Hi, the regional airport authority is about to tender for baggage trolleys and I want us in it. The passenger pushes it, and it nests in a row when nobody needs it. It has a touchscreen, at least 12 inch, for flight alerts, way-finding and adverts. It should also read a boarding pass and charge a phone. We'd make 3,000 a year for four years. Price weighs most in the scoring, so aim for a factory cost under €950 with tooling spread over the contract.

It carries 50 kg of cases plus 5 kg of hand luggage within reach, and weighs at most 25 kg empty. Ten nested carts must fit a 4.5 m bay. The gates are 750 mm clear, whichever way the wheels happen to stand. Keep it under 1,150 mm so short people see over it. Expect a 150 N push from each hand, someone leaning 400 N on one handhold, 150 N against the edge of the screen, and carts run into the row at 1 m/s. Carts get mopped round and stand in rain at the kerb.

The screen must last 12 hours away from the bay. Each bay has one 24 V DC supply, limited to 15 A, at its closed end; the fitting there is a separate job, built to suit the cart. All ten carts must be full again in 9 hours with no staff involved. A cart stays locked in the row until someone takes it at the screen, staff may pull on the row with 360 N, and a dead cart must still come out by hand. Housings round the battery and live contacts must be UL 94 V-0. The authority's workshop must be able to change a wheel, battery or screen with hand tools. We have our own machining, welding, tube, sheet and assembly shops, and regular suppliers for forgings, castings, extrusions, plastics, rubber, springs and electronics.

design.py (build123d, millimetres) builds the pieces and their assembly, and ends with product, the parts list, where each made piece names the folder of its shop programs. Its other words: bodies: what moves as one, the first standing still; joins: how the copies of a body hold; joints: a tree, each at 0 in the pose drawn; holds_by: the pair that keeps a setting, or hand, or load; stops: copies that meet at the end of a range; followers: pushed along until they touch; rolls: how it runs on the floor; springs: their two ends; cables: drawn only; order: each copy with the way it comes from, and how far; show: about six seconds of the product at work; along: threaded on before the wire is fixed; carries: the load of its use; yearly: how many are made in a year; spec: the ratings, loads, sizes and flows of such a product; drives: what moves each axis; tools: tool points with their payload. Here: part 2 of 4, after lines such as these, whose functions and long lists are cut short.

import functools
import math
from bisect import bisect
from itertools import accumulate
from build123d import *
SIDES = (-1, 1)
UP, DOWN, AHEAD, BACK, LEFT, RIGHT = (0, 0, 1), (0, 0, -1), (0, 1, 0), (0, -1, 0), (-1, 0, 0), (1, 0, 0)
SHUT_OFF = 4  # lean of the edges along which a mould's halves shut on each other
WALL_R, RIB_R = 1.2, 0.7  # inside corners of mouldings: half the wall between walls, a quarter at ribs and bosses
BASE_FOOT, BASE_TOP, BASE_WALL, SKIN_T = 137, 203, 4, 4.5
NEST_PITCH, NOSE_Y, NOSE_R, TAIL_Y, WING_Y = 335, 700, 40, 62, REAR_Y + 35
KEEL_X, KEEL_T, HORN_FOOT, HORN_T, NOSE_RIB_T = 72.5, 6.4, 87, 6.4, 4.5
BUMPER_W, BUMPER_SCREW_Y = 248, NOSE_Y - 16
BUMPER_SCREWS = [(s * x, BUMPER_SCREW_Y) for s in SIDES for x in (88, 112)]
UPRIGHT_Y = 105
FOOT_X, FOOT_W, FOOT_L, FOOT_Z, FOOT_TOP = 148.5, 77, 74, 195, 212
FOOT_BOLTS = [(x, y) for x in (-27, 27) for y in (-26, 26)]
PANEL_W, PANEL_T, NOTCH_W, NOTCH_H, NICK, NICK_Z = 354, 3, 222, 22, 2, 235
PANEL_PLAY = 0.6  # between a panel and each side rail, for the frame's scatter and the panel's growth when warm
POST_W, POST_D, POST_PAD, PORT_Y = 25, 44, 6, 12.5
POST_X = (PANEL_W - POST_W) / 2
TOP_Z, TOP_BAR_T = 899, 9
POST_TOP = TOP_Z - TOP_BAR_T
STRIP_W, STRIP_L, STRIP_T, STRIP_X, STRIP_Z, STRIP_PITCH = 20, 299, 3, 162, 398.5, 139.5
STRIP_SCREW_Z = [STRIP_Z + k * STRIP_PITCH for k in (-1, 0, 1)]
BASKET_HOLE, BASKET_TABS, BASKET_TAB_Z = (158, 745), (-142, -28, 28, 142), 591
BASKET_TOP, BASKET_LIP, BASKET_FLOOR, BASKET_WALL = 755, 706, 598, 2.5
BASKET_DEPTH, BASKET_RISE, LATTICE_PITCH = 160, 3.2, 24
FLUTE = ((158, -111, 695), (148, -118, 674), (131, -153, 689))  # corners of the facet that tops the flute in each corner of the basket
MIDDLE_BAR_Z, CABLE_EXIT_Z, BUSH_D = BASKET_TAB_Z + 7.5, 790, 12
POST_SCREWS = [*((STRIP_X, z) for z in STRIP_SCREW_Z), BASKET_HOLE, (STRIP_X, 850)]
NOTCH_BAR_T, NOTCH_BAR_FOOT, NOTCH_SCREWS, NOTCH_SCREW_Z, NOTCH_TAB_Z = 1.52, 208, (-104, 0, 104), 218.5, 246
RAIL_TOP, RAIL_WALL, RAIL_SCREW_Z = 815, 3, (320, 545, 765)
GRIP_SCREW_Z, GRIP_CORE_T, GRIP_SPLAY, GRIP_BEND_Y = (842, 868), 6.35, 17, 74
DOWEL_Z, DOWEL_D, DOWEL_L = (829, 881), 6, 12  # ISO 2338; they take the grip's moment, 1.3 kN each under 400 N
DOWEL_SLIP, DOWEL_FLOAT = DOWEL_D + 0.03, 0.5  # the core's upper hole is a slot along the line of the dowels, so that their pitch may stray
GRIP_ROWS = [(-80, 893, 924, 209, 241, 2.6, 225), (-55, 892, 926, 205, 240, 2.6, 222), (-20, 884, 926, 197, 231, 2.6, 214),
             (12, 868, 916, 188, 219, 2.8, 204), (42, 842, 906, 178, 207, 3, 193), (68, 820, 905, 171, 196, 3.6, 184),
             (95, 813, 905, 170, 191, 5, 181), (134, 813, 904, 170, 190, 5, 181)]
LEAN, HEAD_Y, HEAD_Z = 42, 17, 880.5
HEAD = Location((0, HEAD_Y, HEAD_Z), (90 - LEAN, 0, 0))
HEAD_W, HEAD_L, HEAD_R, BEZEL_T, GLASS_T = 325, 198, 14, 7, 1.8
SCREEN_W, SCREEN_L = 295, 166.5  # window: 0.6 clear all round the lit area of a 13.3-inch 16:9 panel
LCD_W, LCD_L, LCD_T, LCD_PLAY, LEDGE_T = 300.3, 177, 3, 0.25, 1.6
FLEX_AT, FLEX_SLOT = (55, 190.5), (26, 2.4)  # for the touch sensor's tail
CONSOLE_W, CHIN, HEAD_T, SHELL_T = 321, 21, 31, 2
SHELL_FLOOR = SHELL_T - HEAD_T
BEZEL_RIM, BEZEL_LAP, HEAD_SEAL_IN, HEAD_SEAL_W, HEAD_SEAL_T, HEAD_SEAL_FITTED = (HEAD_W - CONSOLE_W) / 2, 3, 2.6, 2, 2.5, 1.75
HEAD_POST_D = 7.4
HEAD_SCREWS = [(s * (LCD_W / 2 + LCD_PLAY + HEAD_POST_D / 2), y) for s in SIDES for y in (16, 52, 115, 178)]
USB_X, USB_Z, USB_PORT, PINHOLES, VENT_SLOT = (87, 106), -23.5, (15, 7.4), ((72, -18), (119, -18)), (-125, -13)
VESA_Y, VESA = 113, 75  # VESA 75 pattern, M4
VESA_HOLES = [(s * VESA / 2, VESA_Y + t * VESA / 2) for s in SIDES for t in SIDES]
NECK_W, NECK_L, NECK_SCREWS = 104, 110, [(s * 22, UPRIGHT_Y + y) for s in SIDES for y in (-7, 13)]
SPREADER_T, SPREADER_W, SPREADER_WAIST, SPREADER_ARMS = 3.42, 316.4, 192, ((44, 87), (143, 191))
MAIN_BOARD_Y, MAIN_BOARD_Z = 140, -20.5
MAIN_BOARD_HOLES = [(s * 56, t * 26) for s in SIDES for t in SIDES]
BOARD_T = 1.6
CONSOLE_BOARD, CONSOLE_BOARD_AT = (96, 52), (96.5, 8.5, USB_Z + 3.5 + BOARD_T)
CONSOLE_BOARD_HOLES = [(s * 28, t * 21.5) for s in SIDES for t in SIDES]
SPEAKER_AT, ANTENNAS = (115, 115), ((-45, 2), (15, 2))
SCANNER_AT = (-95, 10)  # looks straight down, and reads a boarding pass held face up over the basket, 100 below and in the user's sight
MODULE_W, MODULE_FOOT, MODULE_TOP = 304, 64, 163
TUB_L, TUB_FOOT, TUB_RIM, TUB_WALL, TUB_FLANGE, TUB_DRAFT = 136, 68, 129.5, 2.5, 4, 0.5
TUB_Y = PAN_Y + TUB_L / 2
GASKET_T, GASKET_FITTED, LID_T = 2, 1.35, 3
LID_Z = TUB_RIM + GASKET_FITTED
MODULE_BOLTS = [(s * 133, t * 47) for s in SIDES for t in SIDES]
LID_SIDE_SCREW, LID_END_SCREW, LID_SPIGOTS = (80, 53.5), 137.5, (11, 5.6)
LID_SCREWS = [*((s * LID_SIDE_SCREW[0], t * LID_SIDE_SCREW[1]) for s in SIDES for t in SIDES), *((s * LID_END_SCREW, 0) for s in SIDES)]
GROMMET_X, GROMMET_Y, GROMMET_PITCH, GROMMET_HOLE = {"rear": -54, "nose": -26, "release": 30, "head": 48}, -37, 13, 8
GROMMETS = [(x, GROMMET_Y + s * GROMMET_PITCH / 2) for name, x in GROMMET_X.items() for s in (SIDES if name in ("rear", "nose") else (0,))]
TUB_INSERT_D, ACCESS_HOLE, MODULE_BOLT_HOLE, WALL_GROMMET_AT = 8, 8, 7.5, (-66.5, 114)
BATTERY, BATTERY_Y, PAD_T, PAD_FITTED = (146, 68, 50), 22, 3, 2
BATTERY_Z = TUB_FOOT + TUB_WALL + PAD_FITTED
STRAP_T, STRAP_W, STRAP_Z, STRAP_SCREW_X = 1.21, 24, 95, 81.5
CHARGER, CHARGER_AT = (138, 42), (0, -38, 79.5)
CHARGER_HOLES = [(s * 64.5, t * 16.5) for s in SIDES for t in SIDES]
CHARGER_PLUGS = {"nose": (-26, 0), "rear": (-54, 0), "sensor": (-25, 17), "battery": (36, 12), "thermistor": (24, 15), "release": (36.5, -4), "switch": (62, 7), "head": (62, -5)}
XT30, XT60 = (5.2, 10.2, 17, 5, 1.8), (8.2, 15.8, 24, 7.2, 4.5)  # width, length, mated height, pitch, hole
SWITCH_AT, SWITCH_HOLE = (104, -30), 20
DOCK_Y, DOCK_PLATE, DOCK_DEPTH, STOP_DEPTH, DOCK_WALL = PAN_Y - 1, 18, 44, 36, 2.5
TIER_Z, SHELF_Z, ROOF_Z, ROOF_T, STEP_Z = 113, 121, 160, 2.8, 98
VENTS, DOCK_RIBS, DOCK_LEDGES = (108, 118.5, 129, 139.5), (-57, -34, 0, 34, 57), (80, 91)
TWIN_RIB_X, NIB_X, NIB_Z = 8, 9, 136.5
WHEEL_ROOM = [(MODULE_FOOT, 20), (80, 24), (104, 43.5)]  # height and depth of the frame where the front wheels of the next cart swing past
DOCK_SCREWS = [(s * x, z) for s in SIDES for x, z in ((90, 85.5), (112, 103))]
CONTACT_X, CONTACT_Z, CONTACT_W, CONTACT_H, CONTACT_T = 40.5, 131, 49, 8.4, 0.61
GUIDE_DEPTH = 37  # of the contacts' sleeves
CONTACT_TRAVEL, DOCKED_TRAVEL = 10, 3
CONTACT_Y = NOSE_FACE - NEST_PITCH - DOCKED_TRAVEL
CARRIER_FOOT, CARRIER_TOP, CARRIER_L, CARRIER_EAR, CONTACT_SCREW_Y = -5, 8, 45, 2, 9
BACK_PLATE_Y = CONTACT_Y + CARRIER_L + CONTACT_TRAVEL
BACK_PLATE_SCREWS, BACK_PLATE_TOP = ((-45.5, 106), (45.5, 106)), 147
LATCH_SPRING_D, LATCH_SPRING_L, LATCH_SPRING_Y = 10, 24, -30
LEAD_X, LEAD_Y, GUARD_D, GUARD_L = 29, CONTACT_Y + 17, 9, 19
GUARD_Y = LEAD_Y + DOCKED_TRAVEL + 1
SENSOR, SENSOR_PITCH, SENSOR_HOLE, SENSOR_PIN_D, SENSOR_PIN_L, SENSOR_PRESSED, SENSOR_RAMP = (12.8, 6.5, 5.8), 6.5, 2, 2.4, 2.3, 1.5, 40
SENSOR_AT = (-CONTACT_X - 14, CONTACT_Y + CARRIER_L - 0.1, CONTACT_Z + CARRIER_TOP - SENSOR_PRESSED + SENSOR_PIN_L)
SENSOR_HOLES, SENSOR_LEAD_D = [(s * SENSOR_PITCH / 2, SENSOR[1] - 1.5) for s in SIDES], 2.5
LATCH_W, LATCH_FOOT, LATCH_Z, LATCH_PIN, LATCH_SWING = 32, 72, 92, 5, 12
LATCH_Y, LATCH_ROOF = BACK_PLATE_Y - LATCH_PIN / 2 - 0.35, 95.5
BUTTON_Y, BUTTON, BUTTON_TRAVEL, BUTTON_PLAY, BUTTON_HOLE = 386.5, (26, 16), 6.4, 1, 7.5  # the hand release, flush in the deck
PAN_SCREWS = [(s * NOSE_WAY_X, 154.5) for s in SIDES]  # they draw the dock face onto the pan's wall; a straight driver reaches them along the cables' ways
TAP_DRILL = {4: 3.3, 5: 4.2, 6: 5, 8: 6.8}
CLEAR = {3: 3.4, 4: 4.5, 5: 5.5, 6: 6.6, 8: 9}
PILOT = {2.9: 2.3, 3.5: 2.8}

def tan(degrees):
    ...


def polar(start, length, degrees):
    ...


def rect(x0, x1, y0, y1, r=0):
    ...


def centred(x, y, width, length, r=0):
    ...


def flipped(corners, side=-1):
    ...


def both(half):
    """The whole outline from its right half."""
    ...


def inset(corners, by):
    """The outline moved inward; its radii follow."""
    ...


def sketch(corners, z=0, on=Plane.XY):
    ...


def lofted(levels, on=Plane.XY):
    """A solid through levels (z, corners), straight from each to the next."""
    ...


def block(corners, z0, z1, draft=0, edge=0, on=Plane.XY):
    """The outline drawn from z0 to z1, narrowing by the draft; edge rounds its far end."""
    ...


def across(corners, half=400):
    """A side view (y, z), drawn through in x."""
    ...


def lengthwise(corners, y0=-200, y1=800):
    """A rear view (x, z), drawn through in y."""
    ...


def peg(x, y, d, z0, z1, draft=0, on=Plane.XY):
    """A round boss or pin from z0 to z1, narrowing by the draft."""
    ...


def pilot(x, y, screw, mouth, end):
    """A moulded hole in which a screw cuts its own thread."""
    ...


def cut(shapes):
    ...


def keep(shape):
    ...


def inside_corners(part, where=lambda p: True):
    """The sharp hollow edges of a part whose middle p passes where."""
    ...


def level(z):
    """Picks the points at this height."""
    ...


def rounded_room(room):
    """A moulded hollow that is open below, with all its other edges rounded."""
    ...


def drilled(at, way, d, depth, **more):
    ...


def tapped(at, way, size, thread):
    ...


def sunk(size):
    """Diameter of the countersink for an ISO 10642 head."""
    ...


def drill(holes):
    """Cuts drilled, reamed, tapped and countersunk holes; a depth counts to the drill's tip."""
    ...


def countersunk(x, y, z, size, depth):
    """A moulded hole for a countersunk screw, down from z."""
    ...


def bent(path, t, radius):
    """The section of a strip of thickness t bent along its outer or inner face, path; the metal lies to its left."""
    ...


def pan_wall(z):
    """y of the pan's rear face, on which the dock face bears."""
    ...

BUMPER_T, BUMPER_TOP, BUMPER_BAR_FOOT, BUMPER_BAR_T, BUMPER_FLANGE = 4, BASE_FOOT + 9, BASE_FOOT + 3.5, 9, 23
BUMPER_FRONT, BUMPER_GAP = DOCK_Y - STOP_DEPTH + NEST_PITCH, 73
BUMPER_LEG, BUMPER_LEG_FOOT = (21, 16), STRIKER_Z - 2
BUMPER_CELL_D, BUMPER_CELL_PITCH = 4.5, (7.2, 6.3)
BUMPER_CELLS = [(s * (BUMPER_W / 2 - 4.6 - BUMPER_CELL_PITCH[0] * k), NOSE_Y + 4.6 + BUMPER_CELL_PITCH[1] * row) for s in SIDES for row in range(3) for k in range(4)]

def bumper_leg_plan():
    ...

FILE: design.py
def bumper_rooms():
    """Open from below: the gap in which the nose block stands, the notch for the horns, and a groove that cores each leg and the pad over it out from behind."""
    foot, tip, top = BASE_FOOT - BUMPER_T, BUMPER_LEG_FOOT - 1, BUMPER_TOP - 3
    plan = centred(BUMPER_GAP + BUMPER_LEG[0] / 2, NOSE_Y + 4, 10.4, 15, 2)
    knee = inset(plan, (BASE_FOOT - tip) * tan(0.6))
    groove = lofted([(tip, plan), (BASE_FOOT, knee), (top, inset(knee, (top - BASE_FOOT) * tan(SHUT_OFF)))])
    return [block(rect(-BUMPER_GAP, BUMPER_GAP, NOSE_Y - 35, BUMPER_FRONT + 5), foot, BUMPER_BAR_FOOT, SHUT_OFF),
            block(both([(77, NOSE_Y - 30), (77, NOSE_Y - HORN_T - 1, 1), (96.2, NOSE_Y - HORN_T - 1, 1), (96.2, NOSE_Y + 0.25, 1)]), foot, BASE_FOOT + 0.5, SHUT_OFF),
            groove, groove.mirror(Plane.YZ)]


def make_bumper():
    # Its celled pads land on the dock face of the cart ahead, and stop 10 J (1 m/s) before the 7 that its contacts have left.
    # Its legs stand on the base's horns, 13 ahead of the nose block and 2 below the striker, and meet a kerb or plinth first
    w, back, bar, foot = BUMPER_W / 2, NOSE_Y + 0.1, NOSE_Y + BUMPER_BAR_T, BASE_FOOT - BUMPER_T
    plan = lambda y: both([(w, y), (w, BUMPER_FRONT, 5), (BUMPER_GAP + BUMPER_LEG[0] + 2, BUMPER_FRONT, 3), (BUMPER_GAP + BUMPER_LEG[0] - 2, NOSE_Y + BUMPER_LEG[1] + 0.5, 3),
                           (BUMPER_GAP - 2, NOSE_Y + BUMPER_LEG[1] + 0.5, 2), (BUMPER_GAP - 3, bar, 2)])
    with BuildPart() as bumper:
        add(block(plan(NOSE_Y - BUMPER_FLANGE), foot, BASE_FOOT, 1))
        add(block(inset(plan(back - 0.1), 0.1), BASE_FOOT - 0.5, BUMPER_TOP, 1, 1.5))
        heel = lengthwise([(60, BUMPER_LEG_FOOT), (81, BUMPER_LEG_FOOT), (100, BUMPER_LEG_FOOT + 16), (100, BASE_FOOT), (60, BASE_FOOT)])  # the front wheel swivels past
        leg = block(bumper_leg_plan(), foot, BUMPER_LEG_FOOT - 1, 0.6) & heel
        add([leg, leg.mirror(Plane.YZ)])
        cut(bumper_rooms())
        cut([peg(x, y, BUMPER_CELL_D, foot, BUMPER_TOP - 1.5, 1) for x, y in BUMPER_CELLS])
        cut([peg(x, y, CLEAR[4], foot - 1, BASE_FOOT + 1) for x, y in BUMPER_SCREWS])
    return bumper.part


# ---- Upright ----

FOOT_H, FOOT_PLATE = FOOT_TOP - FOOT_Z, 6
FOOT_HOLES = [tapped((x, y, 0), UP, 6, 12.4) for x, y in FOOT_BOLTS]


@functools.cache
def foot_casting():
    with BuildPart() as foot:
        add(block(centred(0, 0, FOOT_W, FOOT_L, 5), 0, FOOT_H, 1.5, 1))
        cut(block(centred(0, 0, FOOT_W - 7, FOOT_L - 7, 3), -1, FOOT_H - FOOT_PLATE, 2.5, 0.8))
        add([peg(x, y, 13, FOOT_H - 1, 0, 2) for x, y in FOOT_BOLTS])
        add([block(centred(x, y * 1.2, 4, 8), FOOT_H - 1, 0, 2) for x, y in FOOT_BOLTS] + [block(centred(-4, 0, 4, FOOT_L - 4), FOOT_H - 1, 0, 2)])
        cut([peg(x, y, 4.4, -1, 11, 1.5) for x, y in FOOT_BOLTS])
        cut([peg(POST_X - FOOT_X, y, d, FOOT_H - FOOT_PLATE - 1, FOOT_H + 1, 1.5) for y, d in ((-PORT_Y, 9.2), (0, BUSH_D + 0.6), (PORT_Y, 9.2))])
    return foot.part


def make_foot():
    with BuildPart() as foot:
        add(foot_casting())
        drill(FOOT_HOLES)
    return foot.part


def post_section():
    """One extrusion for the posts and the middle bar: two screw ports, a way for the cable between two thick walls, and webs that bear the cross screws' clamp."""
    with BuildSketch() as section:
        RectangleRounded(POST_W, POST_D, 1)
        RectangleRounded(POST_W - 2 * POST_PAD, 13.2, 1, mode=Mode.SUBTRACT)
        with GridLocations(16, 27, 2, 2):
            RectangleRounded(4, 8, 1, mode=Mode.SUBTRACT)
        with Locations(*[(0, s * PORT_Y) for s in SIDES]):
            Circle(TAP_DRILL[8] / 2, mode=Mode.SUBTRACT)
    return section.sketch


def port_threads(z0, z1):
    return [tapped((0, s * PORT_Y, z), way, 8, 24) for s in SIDES for z, way in ((z0, UP), (z1, DOWN))]


POST_L, BAR_L = POST_TOP - FOOT_TOP, 2 * POST_X - POST_W
POST_HOLES = [
    *port_threads(0, POST_L),
    *[tapped((x - POST_X, s * POST_D / 2, z - FOOT_TOP), (0, -s, 0), 4, 10 if x == STRIP_X else 7) for s in SIDES for x, z in POST_SCREWS],
    *[tapped((POST_W / 2, 0, z - FOOT_TOP), (-1, 0, 0), 4, 8) for z in RAIL_SCREW_Z],
    tapped((-POST_W / 2, 0, NOTCH_TAB_Z - FOOT_TOP), (1, 0, 0), 4, 8),
    *[drilled((POST_W / 2, s * PORT_Y, MIDDLE_BAR_Z - FOOT_TOP), (-1, 0, 0), 8.5, POST_W + 4) for s in SIDES],
    *[drilled((POST_W / 2, 0, z - FOOT_TOP), (-1, 0, 0), CLEAR[6], POST_PAD + 3) for z in GRIP_SCREW_Z],
    *[drilled((-POST_W / 2, 0, z - FOOT_TOP), (1, 0, 0), 11, POST_PAD + 4) for z in GRIP_SCREW_Z],  # the grip screws' heads pass these and clamp the outer wall alone
    *[drilled((POST_W / 2, 0, z - FOOT_TOP), (-1, 0, 0), DOWEL_D - 0.2, POST_PAD + 4, ream=DOWEL_D - 0.02, countersink=DOWEL_D + 0.6) for z in DOWEL_Z],
    drilled((-POST_W / 2, 0, CABLE_EXIT_Z - FOOT_TOP), (1, 0, 0), BUSH_D, POST_PAD + 5)]


def make_post():
    with BuildPart() as post:
        extrude(post_section(), POST_L, dir=UP)
        drill(POST_HOLES)
    return post.part


BAR_HOLES = [*port_threads(-BAR_L / 2, BAR_L / 2), *[tapped((MIDDLE_BAR_Z - BASKET_TAB_Z, -POST_D / 2, x), AHEAD, 4, 8) for x in BASKET_TABS]]


def make_middle_bar():
    with BuildPart() as bar:
        extrude(post_section(), BAR_L / 2, both=True)
        drill(BAR_HOLES)
    return bar.part


UPRIGHT_HALF = POST_D / 2 + PANEL_T
TOP_BAR_SECTION = [(UPRIGHT_HALF, 0), (UPRIGHT_HALF, TOP_BAR_T, 2), (-UPRIGHT_HALF - 2.2, TOP_BAR_T, 3), (-UPRIGHT_HALF - 2.2, -4, 1), (-UPRIGHT_HALF - 0.2, -4, 0.5), (-UPRIGHT_HALF - 0.2, 0)]
TOP_BAR_HOLES = [*[drilled((s * POST_X, t * PORT_Y, TOP_BAR_T), DOWN, CLEAR[8], 13, countersink=sunk(8)) for s in SIDES for t in SIDES],
                 *[drilled((x, y - UPRIGHT_Y, TOP_BAR_T), DOWN, CLEAR[5], 12) for x, y in NECK_SCREWS],
                 drilled((0, 3, TOP_BAR_T), DOWN, BUSH_D, 15)]


def make_top_bar():
    with BuildPart() as bar:
        extrude(sketch(TOP_BAR_SECTION, on=Plane.YZ), PANEL_W / 2, both=True)  # its lip holds the rear panel's top edge
        drill(TOP_BAR_HOLES)
    return bar.part


NOTCH_TOP, NOTCH_BAR_R, NOTCH_TAB_W, CLINCH_HOLE = FOOT_TOP + NOTCH_H + 1, 1.5, 24, 5.4


def make_notch_bar():
    t, web = NOTCH_BAR_T, POST_D / 2
    with BuildPart() as bar:
        extrude(sketch(bent([(web, NOTCH_BAR_FOOT), (web, NOTCH_TOP), (0.5 - web, NOTCH_TOP)], t, NOTCH_BAR_R), on=Plane.YZ), NOTCH_W / 2 - 1.5, both=True)
        tabs = bent([(-BAR_L / 2, NOTCH_TAB_Z + 7), (-BAR_L / 2, NOTCH_TOP - t), (BAR_L / 2, NOTCH_TOP - t), (BAR_L / 2, NOTCH_TAB_Z + 7)], t, NOTCH_BAR_R)
        extrude(sketch(tabs, on=Plane.XZ), NOTCH_TAB_W / 2, both=True)
        cut([peg(x, NOTCH_SCREW_Z, CLINCH_HOLE, -web - 1, 5 - web, on=Plane.XZ) for x in NOTCH_SCREWS])
        cut(peg(0, NOTCH_TAB_Z, CLEAR[4], -POST_X, POST_X, on=Plane.YZ))
    return bar.part


PANEL_EDGE = PANEL_W / 2 - PANEL_PLAY
PANEL_SIDE, PANEL_HOLE = [(PANEL_EDGE, FOOT_TOP + 0.3), (PANEL_EDGE, POST_TOP - 0.3)], 5
REAR_PANEL = both([(NOTCH_W / 2, FOOT_TOP + NOTCH_H, 1), (NOTCH_W / 2, FOOT_TOP + 0.3), PANEL_SIDE[0],
                   *[(PANEL_EDGE - x * NICK, NICK_Z + z * NICK / 2, x * 0.5) for x, z in ((0, -1), (1, -1), (1, 1), (0, 1))], PANEL_SIDE[1]])
FRONT_PANEL = both([(NOTCH_W / 2 - 1.5, NOTCH_BAR_FOOT, 1), (NOTCH_W / 2 - 1.5, FOOT_TOP + 0.3), *PANEL_SIDE])
REAR_PANEL_HOLES = [*((s * x, z) for s in SIDES for x, z in POST_SCREWS[:4]), *((x, BASKET_TAB_Z) for x in BASKET_TABS)]
FRONT_PANEL_HOLES = [*((s * x, z) for s in SIDES for x, z in POST_SCREWS), *((x, NOTCH_SCREW_Z) for x in NOTCH_SCREWS)]


def panel(corners, holes):
    with BuildPart() as sheet:
        extrude(sketch(corners), PANEL_T, dir=UP)
        with Locations(*[(x, z, PANEL_T) for x, z in holes]):
            Hole(PANEL_HOLE / 2)
    return sheet.part


def make_rear_panel():
    return panel(REAR_PANEL, REAR_PANEL_HOLES)


def make_front_panel():
    # Faces the luggage
    return panel(FRONT_PANEL, FRONT_PANEL_HOLES)


def make_poster_strip():
    with BuildPart() as strip:
        add(block(centred(0, 0, STRIP_W, STRIP_L, 4), 0, STRIP_T, 1, 1))
        cut(block(rect(-STRIP_W, 4.5 - STRIP_W / 2, -STRIP_L / 2 + 5, STRIP_L / 2 - 5), -1, 0.8, 3))  # the poster's edge slides in here
        cut([countersunk(0, z - STRIP_Z, STRIP_T, 4, STRIP_T + 1) for z in STRIP_SCREW_Z])
    return strip.part


RAIL_WELL = 3


def rail_body(wall):
    """x across the upright, y up, z outward."""
    with BuildPart() as rail:
        add(block(inset(rect(-UPRIGHT_HALF, UPRIGHT_HALF, FOOT_TOP + 0.3, RAIL_TOP, 2 + wall), wall), 0, 25, 2))
        keep(across([(200, -1), (200 + wall, 3 - wall), (234, 18.4 - wall, 40), (292, 19 - wall), (RAIL_TOP + 5, 11 - wall), (RAIL_TOP + 5, -1)], 40))
        fillet([e for e in rail.edges() if min(v.Z for v in e.vertices()) > 1 and abs(e.center().X) > UPRIGHT_HALF - wall - 1.2 and e.length > 5], 1.8 - wall / 4)
        add(lofted([(14 - wall, inset(centred(0, 266, 42, 66, 12), wall)), (21.6 - wall, inset(centred(0, 271, 28, 30, 8), wall / 2))]))
    return rail.part


def make_side_rail():
    with BuildPart() as rail:
        add(rail_body(0))
        cut(rail_body(RAIL_WALL))
        for z in RAIL_SCREW_Z:
            add(peg(0, z, 13.4, 0, 22, -2) & rail_body(1))
            cut([peg(0, z, 8.6, RAIL_WELL, 25, -2), peg(0, z, CLEAR[4], -1, RAIL_WELL + 1)])
    return rail.part


def basket_flute(wall):
    """A V that runs down the right corner from its facet, and leans with the walls."""
    a, b, c = map(Vector, FLUTE)
    plan = inset([(p.X, p.Y) for p in (b, 2 * a - b, 2 * (a + c) - 3 * b, 2 * c - b)], -wall)
    lean, normal = Vector(tan(2), -tan(2), 1), (c - b).cross(a - b).normalized()
    prism = Solid.extrude(sketch(plan, b.Z).moved(Location(lean * -100)), lean * 150)
    return prism.split(Plane(a + normal * wall, z_dir=normal), Keep.BOTTOM)


def basket_body(wall):
    """Faceted, and wider toward its rim; y = 0 lies on the rear panel."""
    rows = [(590, 163.4, 161), (735, 176, 172), (760, 183, 177)]
    levels = []
    for z, back, side in rows:
        lean = (z - BASKET_LIP) * tan(2)
        corners = inset(both([(back, 0), (side, -45), (163 + lean, 55 - BASKET_DEPTH - lean), (128 + lean, -BASKET_DEPTH - lean)]), wall)
        levels.append((z, [(x, y - (y > -10) * wall / BASKET_WALL * ((BASKET_TOP - z) * tan(0.55) - 0.4)) for x, y, _ in corners]))
    floor = BASKET_FLOOR + wall
    return lofted(levels).cut(basket_flute(wall), basket_flute(wall).mirror(Plane.YZ)) & across([(10, floor - 10 * tan(BASKET_RISE)), (10, 770), (-200, 770), (-200, floor + 200 * tan(BASKET_RISE))])


BASKET_RIM = [(10, BASKET_TOP), (-5, BASKET_TOP), (-45, 737), (-105, 730), (-135, 716), (-155, BASKET_LIP), (-230, BASKET_LIP)]
BASKET_SCREWS = [*((s * BASKET_HOLE[0], BASKET_HOLE[1]) for s in SIDES), *((x, BASKET_TAB_Z) for x in BASKET_TABS)]


def basket_back(z):
    """Thickness of the back wall or tab at a screw."""
    return BASKET_WALL - 0.4 + (BASKET_TOP - z) * tan(0.55) if z > BASKET_FLOOR else BASKET_WALL + 0.4 - (BASKET_FLOOR + 1 - z) * tan(0.6)


def make_basket():
    lip = -BASKET_DEPTH - 11
    with BuildPart() as basket:
        add(basket_body(0))
        add(across([(-BASKET_DEPTH + 1, BASKET_LIP + 1), (lip + 1.5, BASKET_LIP + 1), (lip, BASKET_LIP - 3), (lip + 0.4, 688), (lip + 2.4, 688),
                    (lip + 2.8, BASKET_LIP - BASKET_WALL), (-BASKET_DEPTH + 1, BASKET_LIP - BASKET_WALL)], 140)
            & lengthwise(both([(109, 689, 8), (129, BASKET_LIP - 3), (129.2, BASKET_LIP + 2)])))
        cut(basket_body(BASKET_WALL))
        cut(across([*BASKET_RIM, (-230, 780), (10, 780)]))
        for x in BASKET_TABS:
            tab = lengthwise([(x - 7.3, BASKET_FLOOR + 1), (x - 7, BASKET_TAB_Z - 6.5, 5), (x + 7, BASKET_TAB_Z - 6.5, 5), (x + 7.3, BASKET_FLOOR + 1)], -5, 0)
            add(tab & across([(1, 580), (1, 600), (-basket_back(BASKET_FLOOR) - 2 * tan(0.6), 600), (-basket_back(580), 580)]))
        cut([peg(x, z, 5, -1, 4, on=Plane.XZ) for x, z in BASKET_SCREWS])
        p, mesh = LATTICE_PITCH, []
        for row in range(10):  # a lattice of diamonds drains the floor
            y = -22 - row * p / 2
            mesh += [[(x - 9, y), (x, y - 9), (x + 9, y), (x, y + 9)] for k in range(-6, 7) if abs(x := (k + row % 2 / 2) * p) < 136 - 1.6 * row]
        cut([block(hole, BASKET_FLOOR - 1, BASKET_FLOOR + 13, 1) for hole in mesh])
    return basket.part


def grip_section(y, z0, z1, x0, x1, n, mid):
    """The grip's outline at y: two halves that meet at its widest line."""
    z, half, edges = (z0 + z1) / 2, (z1 - z0) / 2, []
    for high in (x1 - mid, x0 - mid):
        turns = [k * math.pi / 200 for k in range(201)]
        fine = [Vector(mid + high * (abs(math.sin(t)) ** (2 / n) if 0 < k < 200 else 0), y, z + half * math.copysign(abs(math.cos(t)) ** (2 / n), math.cos(t))) for k, t in enumerate(turns)]
        run = [0, *accumulate((b - a).length for a, b in zip(fine, fine[1:]))]
        spots = [(bisect(run, s := run[-1] * k / 12) - 1, s) for k in range(1, 12)]
        points = [fine[0], *(fine[i] + (fine[i + 1] - fine[i]) * ((s - run[i]) / (run[i + 1] - run[i])) for i, s in spots), fine[-1]]
        ways = [Vector(way * high, 0, -0.03 * abs(high)).normalized() * (run[-1] / 12) for way in (1, -1)]
        edges.append(Edge.make_spline(points, ways, parameters=list(range(13)), scale=False))
    return Wire(edges)

def grip_rows(count=36):
    """GRIP_ROWS with a domed tip and a rounded front, at even steps on curves that never overshoot."""
    def closed(row, depth, dome):
        y, z0, z1, x0, x1, n, mid = row
        for f in (0.15, 0.3, 0.45, 0.6, 0.75, 0.87, 0.95, 1):
            dz, g = ((z1 - z0) / 2 if dome else 12) * (1 - f), f if dome else 0.55 + 0.45 * f
            yield y + depth * (1 - math.sqrt(1 - f * f)), z0 + dz, z1 - dz, mid + (x0 - mid) * g, mid + (x1 - mid) * g, n, mid
    rows = [*closed(GRIP_ROWS[0], 12, True), *GRIP_ROWS[1:-1], *list(closed(GRIP_ROWS[-1], -9, False))[::-1]]
    steps = [math.hypot(b[0] - a[0], 1.5 * max(abs(v - u) for u, v in zip(a[1:5], b[1:5]))) for a, b in zip(rows, rows[1:])]
    rates = [[(v - u) / h for u, v in zip(a, b)] for a, b, h in zip(rows, rows[1:], steps)]
    slopes = [rates[0], *([2 * p * q / (p + q) if p * q > 0 else 0 for p, q in zip(a, b)] for a, b in zip(rates, rates[1:])), rates[-1]]
    for i in range(count):
        s, k = i * sum(steps) / (count - 1), 0
        while k < len(steps) - 1 and s > steps[k]:
            s, k = s - steps[k], k + 1
        t, h = s / steps[k], steps[k]
        yield [(1 + 2 * t) * (1 - t) ** 2 * a + t * (1 - t) ** 2 * h * p + t * t * (3 - 2 * t) * b + t * t * (t - 1) * h * q for a, b, p, q in zip(rows[k], rows[k + 1], slopes[k], slopes[k + 1])]


@functools.cache
def grip_body():
    with BuildPart() as grip:
        add(Solid.make_loft([grip_section(*row) for row in grip_rows()]))
        cut(block(rect(150, PANEL_W / 2, UPRIGHT_Y - UPRIGHT_HALF - 2.5, 150), 800, 920))  # sits flat on the post
        cut(block(rect(150, 200, UPRIGHT_Y - UPRIGHT_HALF - 0.3, 150), 800, RAIL_TOP + 0.3))
    return grip.part


# The core's side view (y, z): a tongue on the post, and an arm inside the horn
GRIP_CORE = [(124, 821, 6), (124, 890, 6), (60, 890, 60), (-15, 915, 80), (-66, 917, 6), (-66, 901, 6), (-15, 895, 80), (30, 868, 100), (88, 821, 12)]
GRIP_CORE_HOLES = [*[tapped((PANEL_W / 2, UPRIGHT_Y, z), RIGHT, 6, 9) for z in GRIP_SCREW_Z],
                   drilled((PANEL_W / 2, UPRIGHT_Y, DOWEL_Z[0]), RIGHT, DOWEL_D - 0.2, 10, ream=DOWEL_SLIP, countersink=DOWEL_D + 0.6),
                   drilled((PANEL_W / 2, UPRIGHT_Y, DOWEL_Z[1]), RIGHT, DOWEL_D - 0.2, 10, countersink=DOWEL_D + 1.4)]


@functools.cache
def grip_core_blank():
    """Cut square to the plate, then bent outward."""
    x, t = PANEL_W / 2, GRIP_CORE_T
    plan = bent([(x, 130), (x, GRIP_BEND_Y), polar((x, GRIP_BEND_Y), 160, GRIP_SPLAY - 90)], t, 8)
    arm = Plane((x, GRIP_BEND_Y, 0), x_dir=(-tan(GRIP_SPLAY), 1, 0), z_dir=(1, tan(GRIP_SPLAY), 0))
    mitre = Plane((x, GRIP_BEND_Y, 0), z_dir=(-tan(GRIP_SPLAY / 2), 1, 0))
    with BuildPart() as core:
        add(block(GRIP_CORE, x - 2, x + t + 2, on=Plane.YZ).split(mitre, Keep.TOP))
        add(block([(y - GRIP_BEND_Y, *rest) for y, *rest in GRIP_CORE], -2, t + 2, on=arm).split(mitre, Keep.BOTTOM))
        keep(block(plan, 800, 940))
    return core.part


def make_grip_core_right():
    with BuildPart() as core:
        add(grip_core_blank())
        drill(GRIP_CORE_HOLES)
        with BuildSketch(Plane.YZ.offset(PANEL_W / 2)):
            with Locations((UPRIGHT_Y, DOWEL_Z[1])):
                SlotCenterToCenter(2 * DOWEL_FLOAT, DOWEL_SLIP, rotation=90)
        extrude(amount=GRIP_CORE_T, mode=Mode.SUBTRACT)
    return core.part


def make_grip_core_left():
    with BuildPart() as core:
        add(mirror(make_grip_core_right(), Plane.YZ, mode=Mode.PRIVATE))
    return core.part


@functools.cache
def make_grip_right():
    with BuildPart() as grip:
        add(grip_body())
        cut(grip_core_blank())
    return grip.part


def make_grip_left():
    with BuildPart() as grip:
        add(mirror(make_grip_right(), Plane.YZ, mode=Mode.PRIVATE))
    return grip.part


# ---- Head ----

def in_head(*point):
    return (HEAD.inverse() * Location(point)).position


def neck_body(wall, floor):
    # A wedge between the top bar and the back of the head
    crest = (HEAD * Location((0, VESA_Y + NECK_L / 2, -HEAD_T - 12))).position
    toe = UPRIGHT_Y + UPRIGHT_HALF - 2
    lean = (crest.Y - toe) / (crest.Z - TOP_Z)
    side = across([(0, TOP_Z + floor), (toe - 1.1 * wall + floor * lean, TOP_Z + floor), (toe - 1.1 * wall + 150 * lean, TOP_Z + 150), (0, TOP_Z + 150)])
    return block(inset(centred(0, VESA_Y, NECK_W, NECK_L, 10), wall), -HEAD_T + bool(wall), -100, 2) & side.moved(HEAD.inverse())


NECK_FLOOR, NECK_WELL = 6.5, -HEAD_T - 14
NECK_HOLES = [*[tapped((x, y, -HEAD_T), DOWN, 4, 10) for x, y in VESA_HOLES],
              *[tapped(in_head(x, y, TOP_Z), in_head(0, 0, 1) - in_head(0, 0, 0), 5, 9) for x, y in NECK_SCREWS],
              drilled(in_head(0, UPRIGHT_Y + 3, TOP_Z), in_head(0, 0, 1) - in_head(0, 0, 0), BUSH_D + 2, 13)]


@functools.cache
def neck_casting():
    with BuildPart() as neck:
        add(neck_body(0, 0))
        cut(neck_body(3, NECK_FLOOR))
        for x, y in VESA_HOLES:
            add([peg(x, y, 9, -HEAD_T, -75, -1.5) & neck_body(1, 1), block(centred(math.copysign(45, x), y, 13, 2.5), -HEAD_T - 1, -75, -1) & neck_body(1, 1)])
        for x, y in VESA_HOLES:  # cored from both ends
            cut([peg(x, y, 3, -HEAD_T + 1, -HEAD_T - 9, 2), peg(x, y, 4.6, NECK_WELL, -80, -2)])
    return neck.part


def make_neck():
    with BuildPart() as neck:
        add(neck_casting())
        drill(NECK_HOLES)
    return neck.part


BEZEL_PLAN = centred(0, HEAD_L / 2, HEAD_W, HEAD_L, HEAD_R)
CONSOLE_PLAN = both([(CONSOLE_W / 2, -CHIN, HEAD_R), (CONSOLE_W / 2, HEAD_L - BEZEL_RIM, HEAD_R - BEZEL_RIM)])
BOSS_END, LEDGE_Z = SHELL_FLOOR + SPREADER_T, -GLASS_T - LEDGE_T
PLATE_SCREWS = [(x, y) for x, y in HEAD_SCREWS if any(y0 < y < y1 for y0, y1 in SPREADER_ARMS)]
CONSOLE_RIBS = (-85, -25, 25, 85)


def make_bezel():
    with BuildPart() as bezel:
        add(block(BEZEL_PLAN, -BEZEL_T, 0, 1.5, 0.6))
        cut(block(inset(BEZEL_PLAN, 1.7), -GLASS_T, 1, -3))
        # Inside the rim runs a land that bears the seal and ties the posts in; a skirt laps over the console's sides and top
        cut([block(inset(BEZEL_PLAN, BEZEL_RIM), -BEZEL_T, HEAD_SEAL_FITTED - BEZEL_T, 1.5), block(inset(BEZEL_PLAN, HEAD_SEAL_IN + HEAD_SEAL_W + 0.8), -BEZEL_T, LEDGE_Z, 1.5)])
        skirt = block(BEZEL_PLAN, -BEZEL_T, -BEZEL_T - BEZEL_LAP, 1.5) - block(inset(BEZEL_PLAN, BEZEL_RIM), -BEZEL_T, -BEZEL_T - BEZEL_LAP, -5)
        add(skirt & block(rect(-HEAD_W, HEAD_W, HEAD_R + 1, 2 * HEAD_L), -BEZEL_T, -BEZEL_T - BEZEL_LAP, 30))
        cut(block(centred(0, HEAD_L / 2, SCREEN_W, SCREEN_L, 0.5), LEDGE_Z - 0.1, 0, -5))
        cut(block(centred(*FLEX_AT, *FLEX_SLOT, 1), LEDGE_Z - 0.1, 0, -5))
        # The LCD is placed by the posts at its sides, and by ribs above and below it
        add([block(centred(s * 100, HEAD_L / 2 + t * (LCD_L / 2 + LCD_PLAY + 0.7), 30, 1.4), LEDGE_Z, LEDGE_Z - LCD_T, 3) for s in SIDES for t in SIDES])
        add([peg(x, y, HEAD_POST_D, LEDGE_Z, BOSS_END, 0.55) for x, y in HEAD_SCREWS])
        cut([peg(x, y, 4, BOSS_END, LEDGE_Z - 0.5, 0.55) for x, y in HEAD_SCREWS])
    return bezel.part


def make_head_seal():
    with BuildPart() as seal:
        extrude(sketch(inset(BEZEL_PLAN, HEAD_SEAL_IN)), HEAD_SEAL_T, dir=UP)
        extrude(sketch(inset(BEZEL_PLAN, HEAD_SEAL_IN + HEAD_SEAL_W)), HEAD_SEAL_T, dir=UP, mode=Mode.SUBTRACT)
    return seal.part


def console_ports():
    """Openings in the lower wall: two USB-A sockets, a microphone, the pinhole for the side-pushed reset button, and a vent slot."""
    wall = Plane.XZ.offset(CHIN)
    return [*[block(centred(x, USB_Z, *USB_PORT, 0.8), 1, -4, 1, on=wall) for x in USB_X], *[peg(x, z, 3, 1, -4, 1, on=wall) for x, z in PINHOLES],
            block(centred(*VENT_SLOT, 16, 1.6, 0.6), 1, -4, 1, on=wall)]


def on_console_board(x, y):
    """The console board hangs parts down, so its x runs the other way."""
    return CONSOLE_BOARD_AT[0] - x, CONSOLE_BOARD_AT[1] + y


def make_console():
    under = -BEZEL_T - SHELL_T
    with BuildPart() as console:
        add(block(CONSOLE_PLAN, SHELL_FLOOR, -BEZEL_T, 1, 0.5))
        chin = both([(CONSOLE_W / 2, -2 * CHIN), (CONSOLE_W / 2, 0.5, 10)])  # its face rounds off against the bezel's corners
        cut(block(rect(-HEAD_W, HEAD_W, -CHIN / 2, HEAD_R), -BEZEL_T - 0.7, 0).cut(*[block(plan, -BEZEL_T - 0.7, 0, 3) for plan in (chin, BEZEL_PLAN)]))
        cut(block(inset(CONSOLE_PLAN, SHELL_T), SHELL_FLOOR, under, 1, SHELL_T / 2))
        add([peg(*on_console_board(*hole), 6.4, under + 0.5, CONSOLE_BOARD_AT[2], 1) for hole in CONSOLE_BOARD_HOLES])
        add([block(rect(x - 0.9, x + 0.9, 183, HEAD_L - 3.4), under + 0.5, BOSS_END, 0.55) for x in CONSOLE_RIBS])  # the top edge stands on the heat spreader
        fillet(inside_corners(console.part, lambda p: p.Z < under + 0.1), SHELL_T / 4)
        cut([block(rect(-125, 125, 50, 178, 10), under - 1, 0, 2), *[peg(x, y, HEAD_POST_D + 0.4, under - 1.5, 0) for x, y in HEAD_SCREWS]])
        cut(block(rect(FLEX_AT[0] - 15, FLEX_AT[0] + 15, 170, FLEX_AT[1] + 1.8, 2), under - 1, 0, 2))  # lets the touch sensor's tail through
        cut([pilot(*on_console_board(*hole), 2.9, CONSOLE_BOARD_AT[2], under - 0.2) for hole in CONSOLE_BOARD_HOLES])
        cut(console_ports())
    return console.part


SPEAKER, SCANNER = (30, 50, 9), (21.5, 12, 12)
HEAD_CABLE_AT = (0, 92)
NICHE_W, NICHE_FACE, NICHE_L = 26, 14, 24
NICHE_PEAK = polar((SCANNER_AT[1], -HEAD_T), NICHE_FACE, 90 + LEAN)
SCANNER_PLACE = Location((*SCANNER_AT, -HEAD_T), (LEAN - 90, 0, 0)) * Location((0, -NICHE_FACE / 2 - 0.5, SHELL_T))


def niche(wall):
    """A V in the back of the head, whose upper face is level and carries the scanner; with wall, the bulge that it makes inside."""
    y = SCANNER_AT[1]
    side = inset([(y, -HEAD_T), (*NICHE_PEAK, 0.5), (y - NICHE_L, -HEAD_T)], -wall)
    return across(side) & block(centred(SCANNER_AT[0], y - NICHE_L / 2, NICHE_W + 2 * wall, NICHE_L + 2 * wall), -HEAD_T, 0, 2)


def make_rear_shell():
    # The back of the head
    def fence(x, y, size):
        return block(centred(x, y, size[0] + 3.6, size[1] + 3.6, 3), SHELL_FLOOR, SHELL_FLOOR + 4, 1) - block(centred(x, y, size[0] + 0.5, size[1] + 0.5, 1.2), SHELL_FLOOR, SHELL_FLOOR + 5, -1)

    with BuildPart() as shell:
        add(block(CONSOLE_PLAN, SHELL_FLOOR, -HEAD_T, 3, 1.2))
        add(block(inset(CONSOLE_PLAN, SHELL_T + 0.3), SHELL_FLOOR, SHELL_FLOOR + 2, 3) - block(inset(CONSOLE_PLAN, SHELL_T + 1.8), SHELL_FLOOR, SHELL_FLOOR + 3, -3))
        cut(block(rect(USB_X[0] - 9, USB_X[1] + 9, -CHIN, 5 - CHIN), SHELL_FLOOR, SHELL_FLOOR + 3, -3))  # room for the USB sockets
        cut([block(flipped(rect(130, CONSOLE_W / 2, y0 - 0.5, y1 + 4 * (y1 > VESA_Y) + 0.5), s), SHELL_FLOOR, SHELL_FLOOR + 3, -3) for s in SIDES for y0, y1 in SPREADER_ARMS])  # room for the heat spreader
        add([peg(x, y, 7.2, SHELL_FLOOR, BOSS_END, 1) for x, y in HEAD_SCREWS if (x, y) not in PLATE_SCREWS])
        cut([peg(x, y, CLEAR[3], -HEAD_T - 1, BOSS_END + 1) for x, y in HEAD_SCREWS])
        for x, y in MAIN_BOARD_HOLES:
            add(peg(x, MAIN_BOARD_Y + y, 6.4, SHELL_FLOOR, MAIN_BOARD_Z, 1))
            cut(pilot(x, MAIN_BOARD_Y + y, 2.9, MAIN_BOARD_Z, SHELL_FLOOR))
        add([niche(SHELL_T), *[fence(s * SPEAKER_AT[0], SPEAKER_AT[1], SPEAKER) for s in SIDES]])
        cut([niche(0), block(centred(SCANNER_AT[0], SCANNER_AT[1] - 3.6, 19, 6, 1), -HEAD_T, -15, 1)])  # the scanner's window
        slots = [centred(s * SPEAKER_AT[0], SPEAKER_AT[1] + 5 * k, 20, 2.2, 1) for s in SIDES for k in range(-4, 5)]
        cut([block(slot, -HEAD_T - 1, SHELL_FLOOR + 0.1, 2) for slot in slots])
        cut([peg(x, y, d, -HEAD_T - 1, SHELL_FLOOR + 1) for (x, y), d in [*((hole, CLEAR[4]) for hole in VESA_HOLES), (HEAD_CABLE_AT, 14)]])
    return shell.part


SPREADER_OUTLINE = both([(x / 2, y, r) for x, y, r in ((SPREADER_W, SPREADER_ARMS[0][0], 2), (SPREADER_W, SPREADER_ARMS[0][1], 2), (SPREADER_WAIST, SPREADER_ARMS[0][1], 5),
                                                       (SPREADER_WAIST, SPREADER_ARMS[1][0], 5), (SPREADER_W, SPREADER_ARMS[1][0], 2), (SPREADER_W, SPREADER_ARMS[1][1], 12))])
SPREADER_HOLES = [*((x, y, CLEAR[4]) for x, y in VESA_HOLES), *((x, y, 3.6) for x, y in PLATE_SCREWS), *((x, MAIN_BOARD_Y + y, 7.5) for x, y in MAIN_BOARD_HOLES), (*HEAD_CABLE_AT, 18)]


def make_heat_spreader():
    # The head's backbone: four posts of the bezel stand on it, and it leads their load and the processor's heat to the neck
    with BuildPart() as plate:
        extrude(sketch(SPREADER_OUTLINE), SPREADER_T, dir=UP)
        for x, y, d in SPREADER_HOLES:
            with Locations((x, y, SPREADER_T)):
                Hole(d / 2)
    return plate.part


def bare_board(size, holes):
    with BuildPart() as board:
        with BuildSketch():
            Rectangle(*size)
            with Locations(*holes):
                Circle(1.6, mode=Mode.SUBTRACT)
        extrude(amount=BOARD_T)
    return board.part


def make_console_board():
    return bare_board(CONSOLE_BOARD, CONSOLE_BOARD_HOLES)


def make_charger_board():
    with BuildPart() as board:
        add(bare_board(CHARGER, CHARGER_HOLES))
        for name, (*_, pitch, hole) in (("nose", XT60), ("rear", XT60), ("battery", XT30)):
            with Locations(*[(CHARGER_PLUGS[name][0], CHARGER_PLUGS[name][1] + s * pitch / 2, BOARD_T) for s in SIDES]):
                Hole(hole / 2)
    return board.part


# ---- Power module ----

TUB_PLAN = centred(0, 0, MODULE_W, TUB_L, 14)
TUB_FLOOR = TUB_FOOT + TUB_WALL


def tub_wall(z):
    """y of the outside of the tub's rear wall."""
    return -TUB_L / 2 + TUB_FLANGE + (TUB_RIM - z) * tan(TUB_DRAFT)


# A straight driver reaches the dock screws through the holes in the front wall
TUB_HOLES = [hole for x, z in DOCK_SCREWS for hole in (drilled((x, tub_wall(z), z), AHEAD, 3.9, 5), drilled((x, -tub_wall(z), z), BACK, ACCESS_HOLE, 6))]
WALL_GROMMET = (WALL_GROMMET_AT[0], tub_wall(WALL_GROMMET_AT[1]), WALL_GROMMET_AT[1])  # for the outlet switch's lead
TUB_HOLES.append(drilled(WALL_GROMMET, AHEAD, ACCESS_HOLE, 6))


@functools.cache
def tub_moulding():
    def boss(x, y, d, top, hole, deep):
        add(peg(x, y, d + 2 * (top - TUB_FLOOR) * tan(0.5), TUB_FLOOR, top, 0.5))
        holes.append(peg(x, y, hole, top, top - deep, 0.55))

    holes = [peg(*SWITCH_AT, SWITCH_HOLE, TUB_FOOT - 1, TUB_FLOOR + 1)]
    with BuildPart() as tub:
        add(block(inset(TUB_PLAN, TUB_FLANGE), TUB_RIM, TUB_FOOT, TUB_DRAFT, 4))
        add(block(TUB_PLAN, TUB_RIM, TUB_RIM - 3, 2))
        fillet(inside_corners(tub.part), WALL_R)
        cut(block(inset(TUB_PLAN, TUB_FLANGE + TUB_WALL), TUB_RIM, TUB_FLOOR, TUB_DRAFT, 1.5))
        for x, y in [*MODULE_BOLTS, *LID_SCREWS]:  # ribs tie the tall bosses to the walls
            web = centred(x + math.copysign((MODULE_W / 2 - 5.5 - abs(x)) / 2, x), y, MODULE_W / 2 - 5.5 - abs(x), 2.6) if abs(x) > 100 else centred(x, y + math.copysign(4.5, y), 2.6, 9)
            add(block(web, TUB_FLOOR, TUB_RIM - 6, 0.5))
        for x, y in MODULE_BOLTS:
            boss(x, y, 15.6, TUB_RIM, TUB_INSERT_D, 12)
            holes.append(peg(x, y, 10.4, TUB_FOOT, TUB_RIM - 15, 0.5))
        for x, y in LID_SCREWS:
            boss(x, y, 9, TUB_RIM, PILOT[2.9], 11)
            holes.append(peg(x, y, 4.2, TUB_FOOT, TUB_RIM - 13.5, 0.5))
        for s in SIDES:
            boss(s * STRAP_SCREW_X, BATTERY_Y, 7, STRAP_Z, PILOT[3.5], 22)
            for t in SIDES:  # cradle
                add(block(centred(s * (BATTERY[0] / 2 + 1.6), BATTERY_Y + t * 20, 2.2, 10), TUB_FLOOR, TUB_FLOOR + 14, 1))
                add(block(centred(s * 40, BATTERY_Y + t * (BATTERY[1] / 2 + 1.6), 20, 2.2), TUB_FLOOR, TUB_FLOOR + 8, 1))
        for x, y in CHARGER_HOLES:
            boss(CHARGER_AT[0] + x, CHARGER_AT[1] + y, 6.2, CHARGER_AT[2], PILOT[2.9], 9)
        fillet(inside_corners(tub.part, lambda p: p.Z < TUB_RIM - 7), RIB_R)
        cut(holes)
    return tub.part


def make_battery_tub():
    with BuildPart() as tub:
        add(tub_moulding())
        drill(TUB_HOLES)
    return tub.part


def make_lid():
    top = LID_Z + LID_T
    with BuildPart() as lid:
        add(block(TUB_PLAN, LID_Z, top, 1))
        for x, y in MODULE_BOLTS:  # pads carry the bolts' load past the gasket
            add([peg(x, y, 12.5, top, BASE_FOOT, 3), peg(x, y, LID_SPIGOTS[0], LID_Z, TUB_RIM, 3)])
        add([peg(x, y, LID_SPIGOTS[1], LID_Z, TUB_RIM, 3) for x, y in LID_SCREWS])
        # Between the screws the pan bears on these ribs, and holds the lid down on the gasket
        add([block(centred(0, s * (TUB_L / 2 - 5), 2 * LID_SIDE_SCREW[0] - 20, 2.4, 1), top, BASE_FOOT, 3) for s in SIDES])
        holes = [*((at, CLEAR[6]) for at in MODULE_BOLTS), *((at, 3.3) for at in LID_SCREWS), *((at, GROMMET_HOLE) for at in GROMMETS)]
        cut([peg(x, y, d, TUB_RIM - 1, BASE_FOOT + 1) for (x, y), d in holes])
    return lid.part


def gasket_window():
    """Tabs reach in over the bosses, so that each screw hole has a sealed eye."""
    w, l = MODULE_W / 2 - TUB_FLANGE - TUB_WALL, TUB_L / 2 - TUB_FLANGE - TUB_WALL
    (x, y), (u, v) = LID_SIDE_SCREW, MODULE_BOLTS[-1]
    quarter = [(LID_END_SCREW - 6, 6, 5), (w, 6, 1), (w, v - 9, 1), (u - 9, v - 9, 8), (u - 9, l, 1), (x + 6, l, 1), (x + 6, y - 6, 5), (x - 6, y - 6, 5), (x - 6, l, 1)]
    return both([*((x, -y, r) for x, y, r in quarter[::-1]), *quarter])


GASKET_OUTLINES = inset(TUB_PLAN, 0.3), gasket_window()
GASKET_EYES = [(x, y, d + 0.4) for holes, d in zip((MODULE_BOLTS, LID_SCREWS), LID_SPIGOTS) for x, y in holes]


def make_gasket():
    with BuildPart() as gasket:
        extrude(sketch(GASKET_OUTLINES[0]), GASKET_T, dir=UP)
        extrude(sketch(GASKET_OUTLINES[1]), GASKET_T, dir=UP, mode=Mode.SUBTRACT)
        cut([peg(x, y, d, 0, GASKET_T) for x, y, d in GASKET_EYES])
    return gasket.part


PAD_OUTLINE = centred(0, 0, 120, 40, 4)


def make_battery_pad():
    with BuildPart() as pad:
        extrude(sketch(PAD_OUTLINE), PAD_T, dir=UP)
    return pad.part


STRAP_R, STRAP_X, STRAP_TOP = 1.2, BATTERY[0] / 2 + 0.5, BATTERY_Z + BATTERY[2]
STRAP_PATH = [(-STRAP_SCREW_X - 7, STRAP_Z), (-STRAP_X, STRAP_Z), (-STRAP_X, STRAP_TOP), (STRAP_X, STRAP_TOP), (STRAP_X, STRAP_Z), (STRAP_SCREW_X + 7, STRAP_Z)]


def make_battery_strap():
    with BuildPart() as strap:
        extrude(sketch(bent(STRAP_PATH, STRAP_T, STRAP_R), on=Plane.XZ), STRAP_W / 2, both=True)
        cut([peg(s * STRAP_SCREW_X, 0, 4, STRAP_Z - 1, STRAP_Z + 3) for s in SIDES])
    return strap.part


def dock_blocks(wall):
    """The dock face's plate and the hollow blocks that stand on it; with wall, the rooms behind them."""
    w, root = MODULE_W / 2, DOCK_PLATE - 2 - 2 * wall
    plate = both([(w, MODULE_FOOT, 6), (w, 144), (w + 6, 149), (w + 6, 156), (w, MODULE_TOP), (103, MODULE_TOP), (100, ROOF_Z + 0.5)])
    shapes = [block(inset(plate, wall), -bool(wall), DOCK_PLATE - wall, 1)]
    for s in SIDES:
        stop = flipped([(70, TIER_Z), (147, TIER_Z), (147, ROOF_Z - 1), (101, ROOF_Z - 1), (101, 140), (70, 140)], s)
        funnel = lengthwise(flipped([(60, STOP_DEPTH - 17 - 1.2 * wall), (96, STOP_DEPTH + 5 - 1.2 * wall), (60, STOP_DEPTH + 5)], s), 100, 170)
        shapes += [block(inset(stop, wall), root, STOP_DEPTH - wall, 0.7) - funnel,
                   block(inset(flipped(rect(LATCH_W / 2 + 0.4, 70, MODULE_FOOT + 0.6, STEP_Z, 1 + wall), s), wall), root, DOCK_DEPTH - wall, 0.7)]
    shapes.append(block(inset(centred(0, CONTACT_Z + 1, 30, 13, 1 + wall), wall), root, DOCK_DEPTH + 1 - wall, 0.7, 4 - wall))
    return shapes


def dock_tunnels():
    """Ways for the two contact carriers and the latch, wider toward the back."""
    carriers = [block(rect(s * CONTACT_X - CONTACT_W / 2 - 0.5, s * CONTACT_X + CONTACT_W / 2 + 0.5, CONTACT_Z + CARRIER_FOOT - 0.4, CONTACT_Z + CARRIER_TOP + 0.4, 0.4), GUIDE_END - 0.5, GUIDE_DEPTH + 0.5, 0.5) for s in SIDES]
    return [*carriers, block(both([(LATCH_W / 2 + 0.7, MODULE_FOOT + 2.8), (LATCH_W / 2 + 0.7, LATCH_ROOF + 0.45, 0.5)]), -1, DOCK_DEPTH + 1, 0.55)]


BACK_PLATE_D, GUIDE_END = DOCK_Y - BACK_PLATE_Y, DOCK_Y - CONTACT_Y - CARRIER_L + CARRIER_EAR
DOCK_HOLES = [drilled((s * LEAD_X, ROOF_Z, DOCK_Y - GUARD_Y), BACK, GUARD_D, 6.5) for s in SIDES]  # wide, so that the leads follow the contacts
DOCK_HOLES.append(drilled((0, ROOF_Z, DOCK_Y - BUTTON_Y), BACK, BUTTON_HOLE, ROOF_Z - LATCH_ROOF + 3.5))  # guides the release button's stem
KNOCK_RIBS = [(93, 139), *((x - (VENTS[1] - VENTS[0]) / 2, ROOF_Z - 2.5) for x in VENTS)]  # x and top
LATCH_STOP_D = 29.4  # the latch's cheeks dip through the floor, and land on it here


def dock_slots():
    """Wedges, open toward the next cart: in each sleeve's roof for the contact's lead, and in the floor for the latch's cheeks."""
    roof, flare = CONTACT_Z + CARRIER_TOP + 0.2, (DOCK_DEPTH + 1 - LATCH_STOP_D) * tan(SHUT_OFF)
    lead = block(rect(LEAD_X - GUARD_D / 2 - 0.5, LEAD_X + GUARD_D / 2 + 0.5, roof, roof + 4), GUIDE_DEPTH - CONTACT_TRAVEL, GUIDE_DEPTH + 1, -SHUT_OFF)
    cheek = lofted([(z, rect(LATCH_W / 2 - 3.2 - k * flare, LATCH_W / 2 + 0.7 + k * 0.2, MODULE_FOOT - 1, MODULE_FOOT + 3.15 + k * flare)) for k, z in enumerate((LATCH_STOP_D, DOCK_DEPTH + 1))])
    return [slot for right in (lead, cheek) for slot in (right, right.mirror(Plane.YZ))]


@functools.cache
def dock_moulding():
    w, root, back = MODULE_W / 2, DOCK_PLATE - 1, DOCK_PLATE - DOCK_WALL + 1

    def rib(x0, x1, z0, z1, depth):
        return block(rect(min(x0, x1), max(x0, x1), z0, z1), root, depth, 0.6)

    def in_frame(p):
        """Within frame and roof, or over the vents; the latch's way is left clear."""
        x = abs(p.X)
        return x < (w - 2.5 if p.Y < 145 else VENTS[-1]) and (MODULE_FOOT + 2.5 if x > LATCH_W else STEP_Z - 1) < p.Y < (ROOF_Z if x > VENTS[0] else ROOF_Z - 2)

    def behind_vents(p):
        return 90 < abs(p.X) < 145 and TIER_Z + 2 < p.Y < ROOF_Z - 3 and p.Z > DOCK_PLATE

    wheels = across([(MODULE_FOOT, DOCK_DEPTH + 1), *WHEEL_ROOM, (WHEEL_ROOM[-1][0], DOCK_DEPTH + 1)])
    pan = across([(TIER_Z, -3), (TIER_Z, 0.2), (BASE_FOOT - 1.5, 0.2), *((z, DOCK_Y - pan_wall(z)) for z in (BASE_FOOT, MODULE_TOP)), (MODULE_TOP, -3)])
    with BuildPart() as dock:
        add(dock_blocks(0))
        # Frame, roof and ribs
        add(block(rect(0.5 - w, w - 0.5, MODULE_FOOT + 0.5, 150, 5), root, DOCK_DEPTH - 1, 0.6) - block(rect(3.4 - w, w - 3.4, MODULE_FOOT + 3.2, 160, 2), root, DOCK_DEPTH, -0.6) - wheels)
        add([rib(-102.5, 102.5, ROOF_Z - ROOF_T, ROOF_Z, DOCK_DEPTH - 0.5), rib(-71.5, 71.5, SHELF_Z, SHELF_Z + 2.6, DOCK_DEPTH - 0.5), rib(-71.5, 71.5, TIER_Z - 1, TIER_Z + 1.2, 28),
             block(rect(-18.5, 18.5, LATCH_ROOF - 0.5, STEP_Z), root - 1, DOCK_DEPTH - 0.5, 0.7), *[rib(x - 1.1, x + 1.1, STEP_Z - 1, SHELF_Z + 1, 36 if x else 31) for x in DOCK_RIBS]])
        add([shape for s in SIDES for shape in (rib(s * TWIN_RIB_X - 1, s * TWIN_RIB_X + 1, STEP_Z - 1, SHELF_Z + 1, 26),
                                                block(centred(s * NIB_X, NIB_Z, 5.5, 1.6), DOCK_DEPTH - 1.4, DOCK_DEPTH + 1, 3))])
        for s in SIDES:
            add([rib(s * 79, s * 81.2, DOCK_LEDGES[1], TIER_Z + 1, STOP_DEPTH - 7), rib(s * 145.5, s * (w - 1.5), 147, 149.5, STOP_DEPTH - 2),
                 *[rib(s * 68.5, s * (w - 2), z - 1.2, z + 1.2, 40) - wheels for z in DOCK_LEDGES]])
        # Sleeves that guide the contact carriers
        sleeves = [rect(s * CONTACT_X - 27.6, s * CONTACT_X + 27.6, SHELF_Z + 1.8, CONTACT_Z + CARRIER_TOP + 2.9) for s in SIDES]
        add([block(sleeve, root, GUIDE_DEPTH, 0.6) for sleeve in sleeves])
        fillet([edge for edge in inside_corners(dock.part, in_frame) if any(map(level(DOCK_PLATE), edge.vertices())) or edge.length > CONTACT_W], RIB_R)
        *rooms, middle = dock_blocks(DOCK_WALL)
        cut([*map(rounded_room, rooms), middle])
        # Ribs behind the vents' bars stand on the pan's wall, and lead the bumper's knock into the base, clear of the tub
        add([block(centred(s * x, (TIER_Z + 1.5 + top) / 2, 2.5, top - TIER_Z - 1.5), STOP_DEPTH - 2, -2, 0.55) - pan for s in SIDES for x, top in KNOCK_RIBS])
        fillet(inside_corners(dock.part, behind_vents), RIB_R)
        add([block(sleeve, root, GUIDE_END, 0.6) for sleeve in sleeves])
        for s in SIDES:
            cut([block(rect(s * x - 2.8, s * x + 2.8, TIER_Z + 3.2, 150), STOP_DEPTH + 0.1, STOP_DEPTH - DOCK_WALL - 0.5, 2) for x in VENTS])
            # Lug with an open slot for a trunnion of the latch
            x0, x1 = sorted((s * (LATCH_W / 2 + 0.2), s * (LATCH_W / 2 + 0.4 + DOCK_WALL)))
            add(block(rect(x0, x1, LATCH_Z - 7, LATCH_Z + 7), back, BACK_PLATE_D, 0.6))
            cut(block(rect(x0 - 1, x1 + 1, LATCH_Z - LATCH_PIN / 2 - 0.2, LATCH_Z + LATCH_PIN / 2 + 0.2), BACK_PLATE_D - 1, BACK_PLATE_D + LATCH_PIN + 0.4, 0.6))
        add(block(rect(-18, 18, MODULE_FOOT + 1, MODULE_FOOT + 3.4), DOCK_DEPTH - 1, 0, 0.55))
        cut(dock_tunnels())
        cut(dock_slots())
        for x, z in PAN_SCREWS:
            add(peg(x, z, 8, back, -2, 0.6) - pan)
            cut(pilot(x, z, 3.5, -1, back - 2))
        # Seat and pins for the outlet switch
        x, seat, z = SENSOR_AT[0], DOCK_Y - SENSOR_AT[1] + SENSOR[2] / 2, SENSOR_AT[2]
        cut(block(centred(x, z + SENSOR[1] / 2 - 0.5, SENSOR[0] + 1, SENSOR[1] + 2), GUIDE_END - 1, seat, 3))
        add([peg(x + u, z + v, SENSOR_HOLE - 0.05, seat, seat - SENSOR[2] + 1, 0.6) for u, v in SENSOR_HOLES])
        # Seat for the latch spring, which slides in from the back
        seat, r = DOCK_Y - LATCH_Y - LATCH_SPRING_Y, LATCH_SPRING_D / 2 + 0.3
        notch = lengthwise([(-r - 0.3, seat - 9), (r + 0.3, seat - 9), (r, seat + r, r - 0.3), (-r, seat + r, r - 0.3)], 0, 100)
        add(block(rect(-r - 2.4, r + 2.4, MODULE_FOOT + 2, MODULE_FOOT + 4.8), DOCK_DEPTH - 1, seat - 6, 0.6) - notch)
        for (x, z), d, end, screw in [*((at, 7, BACK_PLATE_D, 2.9) for at in BACK_PLATE_SCREWS), *((at, 8, DOCK_Y - TUB_Y - tub_wall(at[1] + 3.8), 3.5) for at in DOCK_SCREWS)]:
            add(peg(x, z, d, back, end, 0.6))
            cut(pilot(x, z, screw, end, back - 2))
        fillet([edge for edge in inside_corners(dock.part, level(DOCK_PLATE - DOCK_WALL)) if edge.is_closed], RIB_R)  # roots of the bosses
    return dock.part


def make_dock_face():
    with BuildPart() as dock:
        add(dock_moulding())
        drill(DOCK_HOLES)
    return dock.part
